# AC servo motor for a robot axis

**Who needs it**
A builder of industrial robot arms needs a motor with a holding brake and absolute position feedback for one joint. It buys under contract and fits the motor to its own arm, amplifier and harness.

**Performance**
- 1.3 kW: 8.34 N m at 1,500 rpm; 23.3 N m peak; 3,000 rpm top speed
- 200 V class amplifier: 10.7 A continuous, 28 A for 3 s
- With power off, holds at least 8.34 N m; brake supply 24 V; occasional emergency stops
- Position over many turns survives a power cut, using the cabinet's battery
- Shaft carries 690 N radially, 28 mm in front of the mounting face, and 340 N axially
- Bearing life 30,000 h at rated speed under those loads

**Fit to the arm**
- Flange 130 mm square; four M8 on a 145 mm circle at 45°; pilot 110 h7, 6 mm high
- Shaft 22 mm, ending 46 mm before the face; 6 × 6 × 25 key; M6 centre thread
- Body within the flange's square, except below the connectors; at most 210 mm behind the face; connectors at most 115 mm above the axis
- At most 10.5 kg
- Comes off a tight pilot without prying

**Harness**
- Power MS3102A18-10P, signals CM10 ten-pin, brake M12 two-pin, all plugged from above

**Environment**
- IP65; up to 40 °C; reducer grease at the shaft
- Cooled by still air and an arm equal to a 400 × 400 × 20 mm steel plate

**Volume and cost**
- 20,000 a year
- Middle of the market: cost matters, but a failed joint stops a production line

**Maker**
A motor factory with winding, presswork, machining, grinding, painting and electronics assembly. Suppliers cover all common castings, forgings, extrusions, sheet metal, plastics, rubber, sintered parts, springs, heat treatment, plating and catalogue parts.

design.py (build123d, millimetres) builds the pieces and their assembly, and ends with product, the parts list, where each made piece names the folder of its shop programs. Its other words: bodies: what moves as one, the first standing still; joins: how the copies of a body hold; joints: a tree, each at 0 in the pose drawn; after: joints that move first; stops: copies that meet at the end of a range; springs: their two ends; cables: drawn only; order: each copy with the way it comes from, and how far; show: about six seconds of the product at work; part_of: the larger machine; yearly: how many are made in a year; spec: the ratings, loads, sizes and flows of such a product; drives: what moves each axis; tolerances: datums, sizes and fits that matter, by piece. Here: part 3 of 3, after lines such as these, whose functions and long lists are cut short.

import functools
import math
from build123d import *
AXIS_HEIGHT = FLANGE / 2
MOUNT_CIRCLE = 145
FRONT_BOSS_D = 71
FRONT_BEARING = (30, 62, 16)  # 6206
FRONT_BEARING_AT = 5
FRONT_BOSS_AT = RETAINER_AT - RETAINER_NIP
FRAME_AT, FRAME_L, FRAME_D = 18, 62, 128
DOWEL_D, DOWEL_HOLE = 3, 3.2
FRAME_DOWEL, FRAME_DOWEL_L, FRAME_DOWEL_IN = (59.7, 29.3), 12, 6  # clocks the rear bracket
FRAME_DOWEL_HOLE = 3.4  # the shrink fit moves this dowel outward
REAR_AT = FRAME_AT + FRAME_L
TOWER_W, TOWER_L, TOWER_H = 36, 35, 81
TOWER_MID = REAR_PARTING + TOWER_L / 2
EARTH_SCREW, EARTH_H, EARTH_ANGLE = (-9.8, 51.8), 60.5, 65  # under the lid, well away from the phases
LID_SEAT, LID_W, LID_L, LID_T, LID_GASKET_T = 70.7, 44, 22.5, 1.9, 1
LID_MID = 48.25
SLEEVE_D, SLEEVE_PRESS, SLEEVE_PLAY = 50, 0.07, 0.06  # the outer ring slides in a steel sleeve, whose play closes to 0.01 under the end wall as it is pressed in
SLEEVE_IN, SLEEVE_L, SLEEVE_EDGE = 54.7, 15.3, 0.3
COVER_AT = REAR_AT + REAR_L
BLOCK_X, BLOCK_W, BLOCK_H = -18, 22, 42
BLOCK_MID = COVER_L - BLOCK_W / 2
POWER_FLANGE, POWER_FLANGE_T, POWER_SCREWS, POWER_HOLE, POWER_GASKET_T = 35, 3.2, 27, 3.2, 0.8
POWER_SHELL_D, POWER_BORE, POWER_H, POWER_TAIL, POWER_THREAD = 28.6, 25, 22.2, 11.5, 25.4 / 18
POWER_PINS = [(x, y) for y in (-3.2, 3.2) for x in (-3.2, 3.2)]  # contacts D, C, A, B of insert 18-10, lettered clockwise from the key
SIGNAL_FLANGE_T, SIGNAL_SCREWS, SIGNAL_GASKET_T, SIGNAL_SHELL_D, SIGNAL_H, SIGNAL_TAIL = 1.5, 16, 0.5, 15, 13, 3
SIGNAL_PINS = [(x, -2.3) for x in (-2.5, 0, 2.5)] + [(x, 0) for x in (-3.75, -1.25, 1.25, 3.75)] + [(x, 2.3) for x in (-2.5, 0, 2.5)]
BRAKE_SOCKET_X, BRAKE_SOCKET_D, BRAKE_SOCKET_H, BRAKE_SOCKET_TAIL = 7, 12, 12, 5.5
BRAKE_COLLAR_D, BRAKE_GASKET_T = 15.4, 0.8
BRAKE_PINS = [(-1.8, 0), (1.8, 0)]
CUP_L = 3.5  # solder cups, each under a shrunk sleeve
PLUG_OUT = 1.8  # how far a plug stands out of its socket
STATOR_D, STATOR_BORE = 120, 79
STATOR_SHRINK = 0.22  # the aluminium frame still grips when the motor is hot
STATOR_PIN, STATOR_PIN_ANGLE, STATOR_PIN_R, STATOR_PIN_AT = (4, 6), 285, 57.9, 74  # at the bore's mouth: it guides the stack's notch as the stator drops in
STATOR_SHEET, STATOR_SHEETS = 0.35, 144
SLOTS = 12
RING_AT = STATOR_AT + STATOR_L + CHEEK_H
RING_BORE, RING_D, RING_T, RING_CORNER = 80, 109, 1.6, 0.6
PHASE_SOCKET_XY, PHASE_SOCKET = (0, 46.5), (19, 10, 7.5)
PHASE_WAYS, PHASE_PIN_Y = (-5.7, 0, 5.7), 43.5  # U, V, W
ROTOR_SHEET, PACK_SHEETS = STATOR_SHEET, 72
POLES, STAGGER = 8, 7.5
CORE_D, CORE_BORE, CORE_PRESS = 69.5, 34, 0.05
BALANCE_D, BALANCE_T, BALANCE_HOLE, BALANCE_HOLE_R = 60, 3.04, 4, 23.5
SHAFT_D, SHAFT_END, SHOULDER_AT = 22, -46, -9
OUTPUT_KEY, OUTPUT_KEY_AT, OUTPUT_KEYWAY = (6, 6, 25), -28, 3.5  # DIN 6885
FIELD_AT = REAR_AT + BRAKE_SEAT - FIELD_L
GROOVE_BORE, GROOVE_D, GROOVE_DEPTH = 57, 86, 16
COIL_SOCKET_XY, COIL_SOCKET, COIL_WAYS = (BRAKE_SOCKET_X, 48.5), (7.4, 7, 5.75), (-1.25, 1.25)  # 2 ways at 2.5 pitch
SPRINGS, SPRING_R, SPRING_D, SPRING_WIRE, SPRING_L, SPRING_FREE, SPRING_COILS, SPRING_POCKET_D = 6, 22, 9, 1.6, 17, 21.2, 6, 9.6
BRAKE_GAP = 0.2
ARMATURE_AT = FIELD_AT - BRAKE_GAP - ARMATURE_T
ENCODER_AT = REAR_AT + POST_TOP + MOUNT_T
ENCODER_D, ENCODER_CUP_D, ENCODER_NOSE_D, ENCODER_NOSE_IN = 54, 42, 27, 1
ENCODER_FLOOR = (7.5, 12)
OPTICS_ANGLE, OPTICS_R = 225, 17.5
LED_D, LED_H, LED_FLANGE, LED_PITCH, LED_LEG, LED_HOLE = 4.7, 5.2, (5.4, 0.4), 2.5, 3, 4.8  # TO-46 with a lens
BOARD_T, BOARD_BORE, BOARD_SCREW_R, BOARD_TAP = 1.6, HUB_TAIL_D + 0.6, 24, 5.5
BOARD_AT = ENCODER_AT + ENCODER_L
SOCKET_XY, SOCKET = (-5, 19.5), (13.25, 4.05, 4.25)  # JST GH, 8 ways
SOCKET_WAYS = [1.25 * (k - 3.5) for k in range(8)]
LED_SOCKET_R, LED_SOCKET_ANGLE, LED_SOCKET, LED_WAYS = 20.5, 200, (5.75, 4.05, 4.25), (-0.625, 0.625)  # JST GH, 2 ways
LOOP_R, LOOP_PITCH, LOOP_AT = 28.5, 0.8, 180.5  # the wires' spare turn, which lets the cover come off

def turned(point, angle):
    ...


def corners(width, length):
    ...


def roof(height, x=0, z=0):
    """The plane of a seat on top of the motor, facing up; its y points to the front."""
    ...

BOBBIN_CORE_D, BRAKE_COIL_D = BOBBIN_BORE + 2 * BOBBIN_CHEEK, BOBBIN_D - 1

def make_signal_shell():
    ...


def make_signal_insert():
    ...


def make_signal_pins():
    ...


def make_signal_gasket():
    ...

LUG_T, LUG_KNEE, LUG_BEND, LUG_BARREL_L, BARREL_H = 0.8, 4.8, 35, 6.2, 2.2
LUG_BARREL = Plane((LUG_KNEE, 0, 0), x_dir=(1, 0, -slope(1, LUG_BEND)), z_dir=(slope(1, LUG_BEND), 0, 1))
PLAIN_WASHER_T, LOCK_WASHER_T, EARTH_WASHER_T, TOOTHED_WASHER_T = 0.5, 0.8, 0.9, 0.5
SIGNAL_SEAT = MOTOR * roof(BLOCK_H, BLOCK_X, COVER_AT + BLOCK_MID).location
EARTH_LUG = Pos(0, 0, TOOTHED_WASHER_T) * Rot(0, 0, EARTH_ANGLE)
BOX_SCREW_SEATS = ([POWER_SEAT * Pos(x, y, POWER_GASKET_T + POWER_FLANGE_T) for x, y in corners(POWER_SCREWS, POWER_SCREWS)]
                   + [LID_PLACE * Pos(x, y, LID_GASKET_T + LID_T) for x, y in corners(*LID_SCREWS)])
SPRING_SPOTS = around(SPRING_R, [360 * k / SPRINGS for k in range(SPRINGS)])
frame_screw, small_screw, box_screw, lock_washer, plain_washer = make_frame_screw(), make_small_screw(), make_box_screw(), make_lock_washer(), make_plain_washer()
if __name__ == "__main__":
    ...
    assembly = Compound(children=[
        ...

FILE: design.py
        *[seat * plain_washer for seat in BOX_SCREW_SEATS],  # Plain washer
        *[seat * Pos(0, 0, PLAIN_WASHER_T) * lock_washer for seat in BOX_SCREW_SEATS],  # Lock washer
        *[seat * Pos(0, 0, PLAIN_WASHER_T + LOCK_WASHER_T) * box_screw for seat in BOX_SCREW_SEATS],  # Box screw
        SIGNAL_SEAT * make_signal_gasket(),  # Signal gasket-1
        SIGNAL_SEAT * Pos(0, 0, SIGNAL_GASKET_T) * make_signal_shell(),  # Signal shell-1
        SIGNAL_SEAT * Pos(0, 0, SIGNAL_GASKET_T) * make_signal_insert(),  # Signal insert-1
        SIGNAL_SEAT * Pos(0, 0, SIGNAL_GASKET_T) * make_signal_pins(),  # Signal pins-1
        *[SIGNAL_SEAT * Pos(x, y, SIGNAL_GASKET_T + SIGNAL_FLANGE_T) * small_screw for x, y in corners(SIGNAL_SCREWS, SIGNAL_SCREWS)],  # Small screw
    ])


def spot(x, y, station):
    """A point of the motor in the product's frame."""
    return [-x, station, AXIS_HEIGHT + y]


def outward(angle):
    """A radial direction of the motor in the product's frame."""
    x, y = turned((1, 0), angle)
    return [-x, 0, y]


def lead(diameter, finish, *points):
    """A wire through (x, y, station, direction), all in the motor's frame."""
    return {"d": diameter, "finish": finish, "through": [["housing", spot(x, y, z), [-way[0], way[2], way[1]]] for x, y, z, way in points]}


def copies(name, first, last=None):
    return [f"{name}-{k}" for k in (range(first, last + 1) if last else range(1, first + 1))]


def made(folder, material, finish, **more):
    return {"folder": folder, "material": material, "finish": finish, **more}


def bought(name, material, finish, grams, **more):
    return {"bought": name, "material": material, "finish": finish, "grams": grams, **more}


def stacked(sheets):
    return [put(sheets[0]), *[put(sheet, BACK, 5) for sheet in sheets[1:]]]


def put(names, way=None, travel=None, **more):
    return {"put": [names] if isinstance(names, str) else names, **({"from": way, "travel": travel} if way else {}), **more}


UP, BACK, FRONT, DOWN = [0, 0, 1], [0, 1, 0], [0, -1, 0], [0, 0, -1]
RISING, REARWARD, FORWARD = (0, 1, 0), (0, 0, 1), (0, 0, -1)
BLACK = "#1c1d20 paint"
POWER_SOCKET = "circular receptacle MS3102A18-10P, 4 pins, 500 V 23 A"
SIGNAL_SOCKET = "circular receptacle CM10-R10P, 10 pins, 30 V 3 A"
BRAKE_SOCKET_NAME = "circular receptacle M12, 2 pins, 60 V 4 A"
ENCODER_PLUG = "wire-to-board connector JST GH, 8 ways, 50 V 1 A"
LED_PLUG = "wire-to-board connector JST GH, 2 ways, 50 V 1 A"
COIL_PLUG = "wire-to-board connector, 2 ways at 2.5 pitch, keyed and latched, 250 V 3 A, for 125 C"
PHASE_PLUG = "wire-to-board power connector, 3 ways at 5.7 pitch, keyed and latched, 600 V 23 A"
REAR_BEARING_NAME, ENCODER_BEARING_NAME = "ball bearing 6204-2RS, 20 x 47 x 14", "ball bearing 6801-2Z, 12 x 21 x 5"
STATOR_STACK, ROTOR_STACK = copies("Stator lamination", STATOR_SHEETS), copies("Rotor lamination", 2 * PACK_SHEETS)
PACKS = (ROTOR_STACK[:PACK_SHEETS], ROTOR_STACK[PACK_SHEETS:])
POWER_CUP = TOWER_H + POWER_GASKET_T - POWER_TAIL - CUP_L
SIGNAL_CUP = BLOCK_H + SIGNAL_GASKET_T - SIGNAL_TAIL - CUP_L
BRAKE_CUP = LID_SEAT + LID_GASKET_T + LID_T + BRAKE_GASKET_T - BRAKE_SOCKET_TAIL - CUP_L
POWER_AT, SIGNAL_AT = REAR_AT + TOWER_MID, COVER_AT + BLOCK_MID
PLUG_AT = BOARD_AT + BOARD_T + SOCKET[2] / 2
PHASE_PLUG_AT, COIL_PLUG_AT = RING_AT + RING_T + PHASE_SOCKET[2] / 2, FIELD_AT + GROOVE_DEPTH - COIL_SOCKET[2] / 2
LED_LEGS = [turned((OPTICS_R, side * LED_PITCH / 2), OPTICS_ANGLE) for side in (-1, 1)]
LUG_END = Plane(roof(EARTH_H, EARTH_SCREW[0], REAR_AT + EARTH_SCREW[1]).location * EARTH_LUG * LUG_BARREL.location * Pos(LUG_BARREL_L, 0, BARREL_H))
WAY_Y = 56.3  # the earth lead's height under the box

product = {
    "name": "AC servo motor for a robot axis",
    "yearly": 20000,
    "part_of": "industrial robot arm",
    "pieces": {
        "Front bracket": made("front_bracket", "aluminium A380", BLACK),  # its mounting face and pilot are masked and stay bright
        "Frame": made("frame", "aluminium 6063-T6", BLACK),
        "Rear bracket": made("rear_bracket", "aluminium A380", BLACK),
        "Encoder cover": made("encoder_cover", "aluminium A380", BLACK),
        "Box lid": made("box_lid", "structural steel S355", BLACK),
        "Lid gasket": made("lid_gasket", "rubber NBR", "black rubber"),
        "Stator lamination": made("stator_lamination", "electrical steel M270-35A", "grey steel"),
        "End insulator": made("end_insulator", "PPS-GF40", "black plastic"),  # class H, and V0 by nature
        "Connection ring": made("connection_ring", "FR4", "green"),
        "Shaft": made("shaft", "alloy steel 42CrMo4", "bright steel"),
        "Rotor lamination": made("rotor_lamination", "electrical steel M270-35A", "grey steel"),
        "Balance ring": made("balance_ring", "structural steel S355", "blackened steel"),
        "Bearing retainer": made("bearing_retainer", "structural steel S355", "zinc steel"),
        "Bearing sleeve": made("bearing_sleeve", "steel C45", "bright steel"),
        "Bearing cap": made("bearing_cap", "structural steel S355", "zinc steel"),
        "Brake field": made("brake_field", "mild steel S235", "zinc steel"),
        "Brake bobbin": made("brake_bobbin", "PBT-GF30 V0", "black plastic"),
        "Brake spring": made("brake_spring", "spring steel", "blackened steel"),
        "Brake armature": made("brake_armature", "mild steel S235", "blackened steel"),
        "Brake plate": made("brake_plate", "mild steel S235", "blackened steel"),
        "Brake spacer": made("brake_spacer", "cold-heading steel C10C", "bright steel"),
        "Brake hub": made("brake_hub", "steel C45", "blackened steel"),
        "Brake disc": made("brake_disc", "bakelite", "#5a4632 plastic"),
        "Encoder body": made("encoder_body", "aluminium A380", "aluminium"),
        "Encoder hub": made("encoder_hub", "stainless steel 303", "stainless steel"),
        "Encoder mount": made("encoder_mount", "stainless spring steel 301", "stainless steel"),
        "Encoder board": made("encoder_board", "FR4", "green"),
        "Coil": bought("enamelled copper winding wire 0.6 mm, class H, coil of 140 turns, 200 V", "copper", "copper", 56),
        "Slot liner": bought("slot insulation, aramid paper 0.25 mm, class H", "aramid paper", "white plastic", 0.6, flexible=True),  # the winding line cuts and creases it from the roll
        "Slot closure": bought("slot closure and phase separator, aramid paper 0.25 mm, class H", "aramid paper", "white plastic", 0.5, flexible=True),
        "Brake coil": bought("enamelled copper winding wire 0.355 mm, brake coil of 930 turns, 24 V 16 W", "copper", "copper", 190),
        "Magnet": bought("neodymium arc magnet N45SH, crowned, 25 x 25 x 4", "neodymium magnet", "nickel", 15.1),
        "Magnet band": bought("glass-fibre banding tape 0.25 mm, resin-impregnated", "glass fibre", "#c9b77c plastic", 5.5),
        "Front outer ring": bought("ball bearing 6206-2RS, 30 x 62 x 16", "bearing steel", "bright steel", 135),
        "Front inner ring": bought("ball bearing 6206-2RS, 30 x 62 x 16", "bearing steel", "bright steel", 65),
        "Rear outer ring": bought(REAR_BEARING_NAME, "bearing steel", "bright steel", 72),
        "Rear inner ring": bought(REAR_BEARING_NAME, "bearing steel", "bright steel", 34),
        "Encoder outer ring": bought(ENCODER_BEARING_NAME, "bearing steel", "bright steel", 4),
        "Encoder inner ring": bought(ENCODER_BEARING_NAME, "bearing steel", "bright steel", 2),
        "Oil seal": bought("rotary shaft seal 30 x 47 x 7, type AS, FKM", "rubber FKM", "#4f2622 rubber", 16),
        "Wave washer": bought("wave spring washer for bearing 6204, 46.6 x 39.2 x 0.6, 90 N", "spring steel", "bright steel", 2.3, flexible=True),
        "Front circlip": bought("shaft circlip DIN 471 30 x 1.5, groove 28.6 x 1.6", "spring steel", "blackened spring steel", 3.2),
        "Hub circlip": bought("shaft circlip DIN 471 25 x 1.2, groove 23.9 x 1.3", "spring steel", "blackened spring steel", 1.9),
        "Output key": bought("parallel key DIN6885 A 6 x 6 x 25, steel C45", "steel C45", "bright steel", 6.7),
        "Hub key": bought("parallel key DIN6885 A 8 x 7 x 18, steel C45", "steel C45", "bright steel", 7.2),
        "Frame O-ring": {"bought": "ORING 123.5x1.5"},
        "Cover O-ring": {"bought": "ORING 74x1.5"},
        "Label": bought("self-adhesive polyester label 35 x 21", "PET", "white plastic", 0.2),
        "Code disc": bought("chrome-on-glass nonius code disc 39 x 20 x 1, 1024 lines", "glass", "clear", 2.2),
        "Turn magnet": bought("ring magnet 19.6 x 13 x 1, 16 pole pairs on its face, bonded neodymium", "neodymium magnet", "black plastic", 1),
        "LED": bought("infrared encoder LED 850 nm 50 mA, TO-46 with collimating lens", "steel", "gold", 0.4),
        "Encoder socket": bought(ENCODER_PLUG + ", socket", "PA6", "#e8e2d0 plastic", 0.3),
        "Encoder plug": bought(ENCODER_PLUG + ", plug", "PA6", "white plastic", 0.2),
        "LED socket": bought(LED_PLUG + ", socket", "PA6", "#e8e2d0 plastic", 0.15),
        "LED plug": bought(LED_PLUG + ", plug", "PA6", "white plastic", 0.1),
        "Coil socket": bought(COIL_PLUG + ", socket", "PA6-GF30 V0", "#e8e2d0 plastic", 0.3),
        "Coil plug": bought(COIL_PLUG + ", plug", "PA6-GF30 V0", "white plastic", 0.3),
        "Phase socket": bought(PHASE_PLUG + ", socket", "PA6-GF30 V0", "black plastic", 2),
        "Phase plug": bought(PHASE_PLUG + ", plug", "PA6-GF30 V0", "black plastic", 2.5),
        "Power shell": bought(POWER_SOCKET, "aluminium", "#39423f paint", 18),
        "Power insert": bought(POWER_SOCKET, "PBT", "black plastic", 8),
        "Power pins": bought(POWER_SOCKET, "brass, silver plated", "silver", 5),
        "Power gasket": bought("flange gasket for receptacle shell 18, 1 thick, squeezed to 0.8", "rubber NBR", "black rubber", 0.7),
        "Signal shell": bought(SIGNAL_SOCKET, "zinc", "#39423f paint", 9),
        "Signal insert": bought(SIGNAL_SOCKET, "PBT", "black plastic", 1),
        "Signal pins": bought(SIGNAL_SOCKET, "brass, gold plated", "gold", 1),
        "Signal gasket": bought("flange gasket for receptacle CM10, 0.6 thick, squeezed to 0.5", "rubber NBR", "black rubber", 0.2),
        "Brake shell": bought(BRAKE_SOCKET_NAME, "zinc", "#39423f paint", 7, threads=[{"male": True, "d": BRAKE_SOCKET_D, "pitch": 1, "from": [0, 0, -BRAKE_SOCKET_TAIL], "to": [0, 0, 0]}]),
        "Brake insert": bought(BRAKE_SOCKET_NAME, "PBT", "black plastic", 0.9),
        "Brake pins": bought(BRAKE_SOCKET_NAME, "brass, gold plated", "gold", 0.3),
        "Brake gasket": bought("gasket for receptacle M12, 1 thick, squeezed to 0.8", "rubber NBR", "black rubber", 0.1),
        "Brake nut": bought("panel nut M12 x 1, 14 across flats", "brass, nickel plated", "nickel", 1.2, threads=[{"male": False, "d": BRAKE_SOCKET_D, "pitch": 1, "from": [0, 0, 0], "to": [0, 0, 2.5]}]),
        "Earth lug": bought("bare ring terminal 2.5 mm2, M4, short bent barrel", "copper, tinned", "tin", 1.2),
        "Stator pin": {"bought": "ISO2338 4x6", "finish": "blackened steel"},
        "Frame dowel": {"bought": "ISO2338 3x12"},
        "Brake dowel": {"bought": "ISO2338 3x8"},
        "Board pin": {"bought": "ISO2338 2x6"},
        # Screws without a lock washer go in with thread locker.
        "Frame screw": {"bought": "ISO4762 M6x25", "finish": "blackened steel"},
        "Cover screw": {"bought": "ISO4762 M3x8", "finish": "blackened steel"},
        "Brake screw": {"bought": "ISO4762 M4x14"},
        "Centre screw": {"bought": "ISO4762 M4x12"},
        "Retainer screw": {"bought": "ISO7380 M4x10"},
        "Plate screw": {"bought": "ISO7380 M4x20"},
        "Cap screw": {"bought": "ISO7380 M3x6"},
        "Earth screw": {"bought": "ISO7045 M4x8"},
        "Box screw": {"bought": "ISO7045 M3x10", "finish": "zinc steel"},
        "Mount screw": {"bought": "ISO7045 M3x6"},
        "Small screw": {"bought": "ISO7045 M2.5x6", "finish": "zinc steel"},
        # The box screws come with their two washers captive.
        "Plain washer": bought("small plain washer M3, ISO 7092, 3.2 x 6 x 0.5", "zinc steel", "zinc steel", 0.08),
        "Toothed washer": bought("serrated lock washer M4, DIN 6798 A, 4.3 x 8 x 0.5", "zinc steel", "zinc steel", 0.13),
        "Lock washer": bought("spring lock washer M3, DIN 127 B, 3.1 x 6.2 x 0.8", "zinc steel", "zinc steel", 0.11),
        "Earth washer": bought("spring lock washer M4, DIN 127 B, 4.1 x 7.6 x 0.9", "zinc steel", "zinc steel", 0.23),
    },
    "bodies": {
        "housing": ["Frame-1"],
        "rotor": ["Shaft-1", "Output key-1", "Front circlip-1", "Front inner ring-1", "Rear inner ring-1", *copies("Balance ring", 2), *ROTOR_STACK, *copies("Magnet", 2 * POLES), "Magnet band-1",
                  "Hub key-1", "Brake hub-1", "Hub circlip-1", "Brake disc-1", "Encoder hub-1", *copies("Encoder inner ring", 2), "Code disc-1", "Turn magnet-1",
                  "Centre screw-1"],
        "armature": ["Brake armature-1"],
    },
    "joins": [
        *[[a, b, "glue"] for stack in (STATOR_STACK, *PACKS) for a, b in zip(stack, stack[1:])],  # bonding varnish, baked under pressure
        *[[sheet, "Frame-1", "press"] for sheet in STATOR_STACK],  # the frame is shrunk on at 160 C
        ["Stator pin-1", "Frame-1", "press"],  # set in with sealant
        ["Frame dowel-1", "Frame-1", "press"], ["Brake dowel-1", "Brake field-1", "press"], ["Bearing sleeve-1", "Rear bracket-1", "press"],
        # the impregnating resin bonds insulators, liners, closures, coils and ring, and covers the ring's soldered joints
        ["End insulator-1", STATOR_STACK[0], "glue"], ["End insulator-2", STATOR_STACK[-1], "glue"], ["Connection ring-1", "End insulator-2", "glue"],
        *[[name, "End insulator-1", "glue"] for name in copies("Slot liner", SLOTS) + copies("Coil", SLOTS)],
        *[[a, b, "glue"] for a, b in zip(copies("Slot closure", SLOTS), copies("Slot liner", SLOTS))],
        *[[name, "Connection ring-1", "solder"] for name in [*copies("Coil", SLOTS), "Phase socket-1"]],
        *[[name, "Shaft-1", "press"] for name in [*ROTOR_STACK, *copies("Balance ring", 2), "Front inner ring-1", "Rear inner ring-1", "Output key-1"]],
        *[[f"Magnet-{k + 1}", PACKS[k // POLES][PACK_SHEETS // 2], "glue"] for k in range(2 * POLES)],
        *[["Magnet band-1", name, "glue"] for name in copies("Magnet", 2 * POLES)],  # its resin is cured in place
        ["Front circlip-1", "Shaft-1", "snap"], ["Hub circlip-1", "Shaft-1", "snap"],
        ["Oil seal-1", "Front bracket-1", "press"], ["Label-1", "Frame-1", "glue"],
        ["Brake bobbin-1", "Brake field-1", "glue"], ["Brake coil-1", "Brake bobbin-1", "glue"], ["Coil socket-1", "Brake field-1", "glue"],  # potted
        *[[name, "Encoder body-1", "glue"] for name in [*copies("Encoder outer ring", 2), "LED-1"]],
        *[[name, "Encoder body-1", "press"] for name in copies("Board pin", 2)],
        *[[name, "Encoder hub-1", "glue"] for name in [*copies("Encoder inner ring", 2), "Code disc-1", "Turn magnet-1"]],  # the disc's tracks are centred under a microscope before its glue is cured
        ["Encoder socket-1", "Encoder board-1", "solder"], ["LED socket-1", "Encoder board-1", "solder"],
        *[[f"{name} plug-1", f"{name} socket-1", "press"] for name in ("Encoder", "LED", "Phase", "Coil")],  # each is pushed home and held by its own latch
    ],
    "joints": [
        {"name": "shaft", "type": "hinge", "on": "housing", "moves": "rotor", "at": spot(0, 0, 0), "axis": FRONT, "after": {"brake release": BRAKE_GAP}},
        {"name": "brake release", "type": "slide", "on": "housing", "moves": "armature", "at": spot(0, 0, ARMATURE_AT), "axis": BACK, "range": [0, BRAKE_GAP]},
    ],
    "stops": [
        {"joint": "brake release", "at": 0, "between": ["Brake armature-1", "Brake disc-1"]},
        {"joint": "brake release", "at": BRAKE_GAP, "between": ["Brake armature-1", "Brake field-1"]},
    ],
    "springs": [{"copy": f"Brake spring-{k + 1}", "from": ["housing", spot(x, y, FIELD_AT - BRAKE_GAP + SPRING_L)], "to": ["armature", spot(x, y, FIELD_AT - BRAKE_GAP)]}
                for k, (x, y) in enumerate(SPRING_SPOTS)],
    "drives": [{"joint": "shaft", "by": ["Coil-1", "Magnet-1"], "rated": 8.34, "peak": 23.3, "speed": 18000, "brake": True}],
    # Supplies, all from the robot's cabinet, where the fuses, the amplifier with its overload guard, the stop button and its contactor are:
    # - motor: 200 V class three-phase, 10.7 A, and 28 A for 3 s; power pins A, B, C -> leads U, V, W (2 mm2) -> phase plug -> connection ring -> four coils each -> the ring's star layer.
    #   Hot, it gives its rated torque at 9.1 A and its peak at 28 A; at 3000 rpm it needs about 190 V.
    # - earth: power pin D -> earth lead -> lug and screw on bare metal in the rear bracket
    # - brake: 24 V 0.65 A from the safety relay, with a varistor; brake pins -> two leads -> coil plug -> brake coil; a stop cuts both supplies and the springs apply the brake
    # - encoder: 5 V 0.15 A, 3.6 V backup battery, and two RS-422 pairs for clock and data (BiSS C); signal pins -> eight wires -> plug -> encoder board -> plug -> two wires -> LED
    # Each receptacle has its leads soldered on at the bench. Phase and brake leads have a spare loop of 40 in their pockets, so that the plug goes in with the receptacle held aside; it is left out here
    "cables": [
        *[lead(2.4, finish, (x, PHASE_SOCKET_XY[1] + PHASE_SOCKET[1] / 2 + PLUG_OUT, PHASE_PLUG_AT, RISING), (pin[0], POWER_CUP, POWER_AT - pin[1], RISING))
          for x, pin, finish in zip(PHASE_WAYS, (POWER_PINS[2], POWER_PINS[3], POWER_PINS[1]), ("red plastic", "white plastic", "black plastic"))],
        lead(2.4, "green plastic", (*LUG_END.origin, tuple(LUG_END.x_dir)), (POWER_PINS[0][0], WAY_Y, POWER_AT + 14, FORWARD), (POWER_PINS[0][0], POWER_CUP, POWER_AT - POWER_PINS[0][1], RISING)),
        *[lead(1.2, "yellow plastic", (COIL_SOCKET_XY[0] + way, COIL_SOCKET_XY[1] + COIL_SOCKET[1] / 2 + PLUG_OUT, COIL_PLUG_AT, RISING), (BRAKE_SOCKET_X + x, BRAKE_CUP, REAR_AT + LID_MID, RISING))
          for way, (x, _) in zip(COIL_WAYS, BRAKE_PINS)],
        *[lead(0.6, "copper", (x, math.sqrt((BRAKE_COIL_D / 2) ** 2 - x**2), COIL_PLUG_AT, RISING), (x, COIL_SOCKET_XY[1] - COIL_SOCKET[1] / 2, COIL_PLUG_AT, RISING))
          for x in (COIL_SOCKET_XY[0] + way for way in COIL_WAYS)],
        *[lead(0.8, finish, (SOCKET_XY[0] + way, SOCKET_XY[1] + SOCKET[1] / 2 + PLUG_OUT, PLUG_AT, RISING),
               *[(*turned((LOOP_R + k * LOOP_PITCH, 0), angle), LOOP_AT, turned((0, -1, 0), angle)) for angle in range(80, -201, -40)], (BLOCK_X + x, SIGNAL_CUP, SIGNAL_AT - y, RISING))
          for k, (way, (x, y), finish) in enumerate(zip(SOCKET_WAYS[::-1], (SIGNAL_PINS[k] for k in (6, 9, 2, 5, 8, 1, 4, 0)),
                                                        (f"{colour} plastic" for colour in ("red", "black", "orange", "white", "blue", "grey", "yellow", "green"))))],
        *[lead(0.6, finish, (*leg, ENCODER_AT + ENCODER_FLOOR[0] - LED_LEG + 0.5, turned((1, 0, 0), OPTICS_ANGLE)),
               (*turned((ENCODER_D / 2 + 1.5, way), LED_SOCKET_ANGLE + 8), ENCODER_AT + ENCODER_FLOOR[0] + 1, REARWARD), (*turned((ENCODER_D / 2 + 1.5, way), LED_SOCKET_ANGLE), BOARD_AT, REARWARD),
               (*turned((LED_SOCKET_R + LED_SOCKET[1] / 2 + PLUG_OUT, way), LED_SOCKET_ANGLE), PLUG_AT, turned((-1, 0, 0), LED_SOCKET_ANGLE)))
          for leg, way, finish in zip(LED_LEGS, LED_WAYS, ("red plastic", "black plastic"))],
    ],
    "order": [
        {"group": "ring", "steps": [put("Connection ring-1"), put("Phase socket-1", BACK, 10)]},
        {"group": "stator", "steps": [
            *stacked(STATOR_STACK), put(copies("Slot liner", SLOTS), BACK, 60), put("End insulator-1", FRONT, 10), put("End insulator-2", BACK, 10),
            put(copies("Coil", SLOTS), in_place="wound"), put(copies("Slot closure", SLOTS), BACK, 70), put("@ring", BACK, 15)]},
        {"group": "front pack", "steps": stacked(PACKS[0])},
        {"group": "rear pack", "steps": stacked(PACKS[1])},
        {"group": "rotor", "steps": [
            put("Shaft-1"), put("Balance ring-1", BACK, 145), put("@front pack", BACK, 140), put("@rear pack", BACK, 115), put("Balance ring-2", BACK, 90),
            put(copies("Magnet", POLES), FRONT, 30), put(copies("Magnet", POLES + 1, 2 * POLES), BACK, 30),
            put("Magnet band-1", in_place="wound"),
            put("Hub key-1", DOWN, 15), put("Brake hub-1", BACK, 80), put("Hub circlip-1", BACK, 60)]},
        {"group": "drive end", "steps": [
            put("Front bracket-1"), put("Frame O-ring-1", BACK, 10), put(["Front outer ring-1", "Front inner ring-1"], BACK, 25), put("Bearing retainer-1", BACK, 10), put(copies("Retainer screw", 3), BACK, 15)]},
        {"group": "coil", "steps": [put("Brake bobbin-1"), put("Brake coil-1", in_place="wound")]},
        {"group": "brake", "steps": [
            put("Brake field-1"), put("Brake dowel-1", BACK, 10), put("@coil", FRONT, 20), put("Coil socket-1", FRONT, 20), put(copies("Brake spring", SPRINGS), FRONT, 20), put("Brake armature-1", FRONT, 10),
            put(copies("Brake spacer", 3), FRONT, 12), put("Brake disc-1", FRONT, 10), put("Brake plate-1", FRONT, 10), put(copies("Plate screw", 3), FRONT, 25)]},
        {"group": "rear end", "steps": [
            put("Rear bracket-1"), put("Bearing sleeve-1", FRONT, 75), put("@brake", FRONT, 60), put(copies("Brake screw", 4), BACK, 30), put("Frame O-ring-2", FRONT, 10)]},
        {"group": "braked rotor", "steps": [
            put("@rotor"),  # it stands on its collar, on the press's anvil
            put("@rear end", BACK, 90),  # with 24 V on the coil's socket so that the disc floats, and turned until the teeth mesh
            put(["Rear outer ring-1", "Rear inner ring-1"], BACK, 30), put("Wave washer-1", BACK, 20), put("Bearing cap-1", BACK, 20), put(copies("Cap screw", 2), BACK, 20)]},
        {"group": "board", "steps": [put("Encoder board-1"), put(["Encoder socket-1", "LED socket-1"], BACK, 10)]},
        {"group": "encoder", "steps": [
            put("Encoder body-1"), put(copies("Board pin", 2), BACK, 10), put(["Encoder outer ring-1", "Encoder inner ring-1"], BACK, 20), put(["Encoder outer ring-2", "Encoder inner ring-2"], BACK, 15),
            put("LED-1", FRONT, 15), put("Encoder hub-1", BACK, 25), put("Turn magnet-1", BACK, 10), put("Code disc-1", BACK, 10),
            put("Encoder mount-1", FRONT, 10), put(copies("Small screw", 4, 5), FRONT, 10),
            put("@board", BACK, 10), put(copies("Small screw", 3), BACK, 10), put("LED plug-1", outward(LED_SOCKET_ANGLE), 10)]},
        {"group": "cover", "steps": [
            put("Encoder cover-1"), put("Signal gasket-1", UP, 10), put(["Signal shell-1", "Signal insert-1", "Signal pins-1"], UP, 15), put(copies("Small screw", 6, 9), UP, 20)]},
        {"group": "lid", "steps": [put("Box lid-1"), put("Brake gasket-1", UP, 5), put(["Brake shell-1", "Brake insert-1", "Brake pins-1"], UP, 15), put("Brake nut-1", DOWN, 12)]},
        put("Frame-1"), put("Stator pin-1", outward(STATOR_PIN_ANGLE), 10), put("Frame dowel-1", BACK, 15), put("@stator", BACK, 75),
        put("@drive end", FRONT, 25), put(copies("Frame screw", 4), FRONT, 40),
        put("@braked rotor", BACK, 145),  # guided between the jig's centres; a tube backs the front bearing's inner ring as the shaft is pressed home
        put(copies("Frame screw", 5, 8), BACK, 85), put("Front circlip-1", FRONT, 55), put("Oil seal-1", FRONT, 55), put("Output key-1", DOWN, 10),
        put("@encoder", BACK, 20), put("Centre screw-1", BACK, 25), put(copies("Mount screw", 2), BACK, 30),  # the commutation angle is then stored in the encoder
        put("Cover O-ring-1", BACK, 45), put("Encoder plug-1", UP, 10), put("@cover", BACK, 50), put(copies("Cover screw", 4), BACK, 55),
        put("Power gasket-1", UP, 10), put("Phase plug-1", UP, 45), put(["Power shell-1", "Power insert-1", "Power pins-1"], UP, 20),
        put("Toothed washer-1", UP, 25), put("Earth lug-1", UP, 25), put("Earth washer-1", UP, 25), put("Earth screw-1", UP, 30),
        put("Lid gasket-1", UP, 40), put("Coil plug-1", UP, 35), put("@lid", UP, 45),
        put(copies("Plain washer", 8), UP, 35), put(copies("Lock washer", 8), UP, 35), put(copies("Box screw", 8), UP, 45), put("Label-1", UP, 10),
    ],
    "show": [
        {"move": {"brake release": BRAKE_GAP}, "seconds": 0.3},
        {"move": {"shaft": 1080}, "seconds": 2.5},
        {"move": {"shaft": 900}, "seconds": 0.8},
        {"move": {"shaft": 0}, "seconds": 2.1},
        {"move": {"brake release": 0}, "seconds": 0.3},
    ],
    "tolerances": {
        # The sleeve stays tight in the warm bracket, and the bearing stays free in the cold sleeve.
        "Bearing sleeve": {"features": [{"at": [(SLEEVE_D + SLEEVE_PRESS) / 2, 0, SLEEVE_L / 2], "size": [-0.01, 0.01]}]},
        # The stator stays tight in the hot frame, and the dowel of the swollen frame finds its hole.
        "Stator lamination": {"features": [{"at": [(STATOR_D + STATOR_SHRINK) / 2, 0, STATOR_SHEET / 2], "size": [-0.055, 0.055]}]},
        "Frame": {"features": [{"at": [STATOR_D / 2, 0, FRAME_L / 2], "size": "H7"},
                               {"at": [FRAME_DOWEL[0] + DOWEL_D / 2, FRAME_DOWEL[1], FRAME_L - FRAME_DOWEL_IN / 2], "position": 0.1}]},
        "Rear bracket": {"features": [{"at": [FRAME_DOWEL[0] + FRAME_DOWEL_HOLE / 2, FRAME_DOWEL[1], FRAME_DOWEL_IN / 2], "position": 0.1}]},
        # Packs and rings are always tight on the shaft.
        "Rotor lamination": {"features": [{"at": [CORE_BORE / 2, 0, ROTOR_SHEET / 2], "size": [-0.045, 0.025]}]},
        "Balance ring": {"features": [{"at": [CORE_BORE / 2, 0, BALANCE_T / 2], "size": "H7"}]},
        # The retainer always clamps the fixed bearing.
        "Front bracket": {"features": [{"at": [(FRONT_BEARING[1] + FRONT_BOSS_D) / 4, 0, FRONT_BOSS_AT], "place": 0.025},
                                       {"at": [FRONT_BEARING[1] / 2 - 1.5, 0, FRONT_BEARING_AT], "place": 0.025}]},
    },
    "spec": {
        "grams": 9300,
        "volts": 200, "watts": 1300, "ip": 65,
        "mates": [["Front bracket-1", f"PCD {MOUNT_CIRCLE}"]],
        "loads": [{"on": "Shaft-1", "newtons": 690, "way": DOWN, "at": spot(0, 0, OUTPUT_KEY_AT)}, {"on": "Shaft-1", "newtons": 340, "way": BACK, "at": spot(0, 0, SHAFT_END)},
                  {"joint": "shaft", "newton_metres": 23.3}],
    },
}
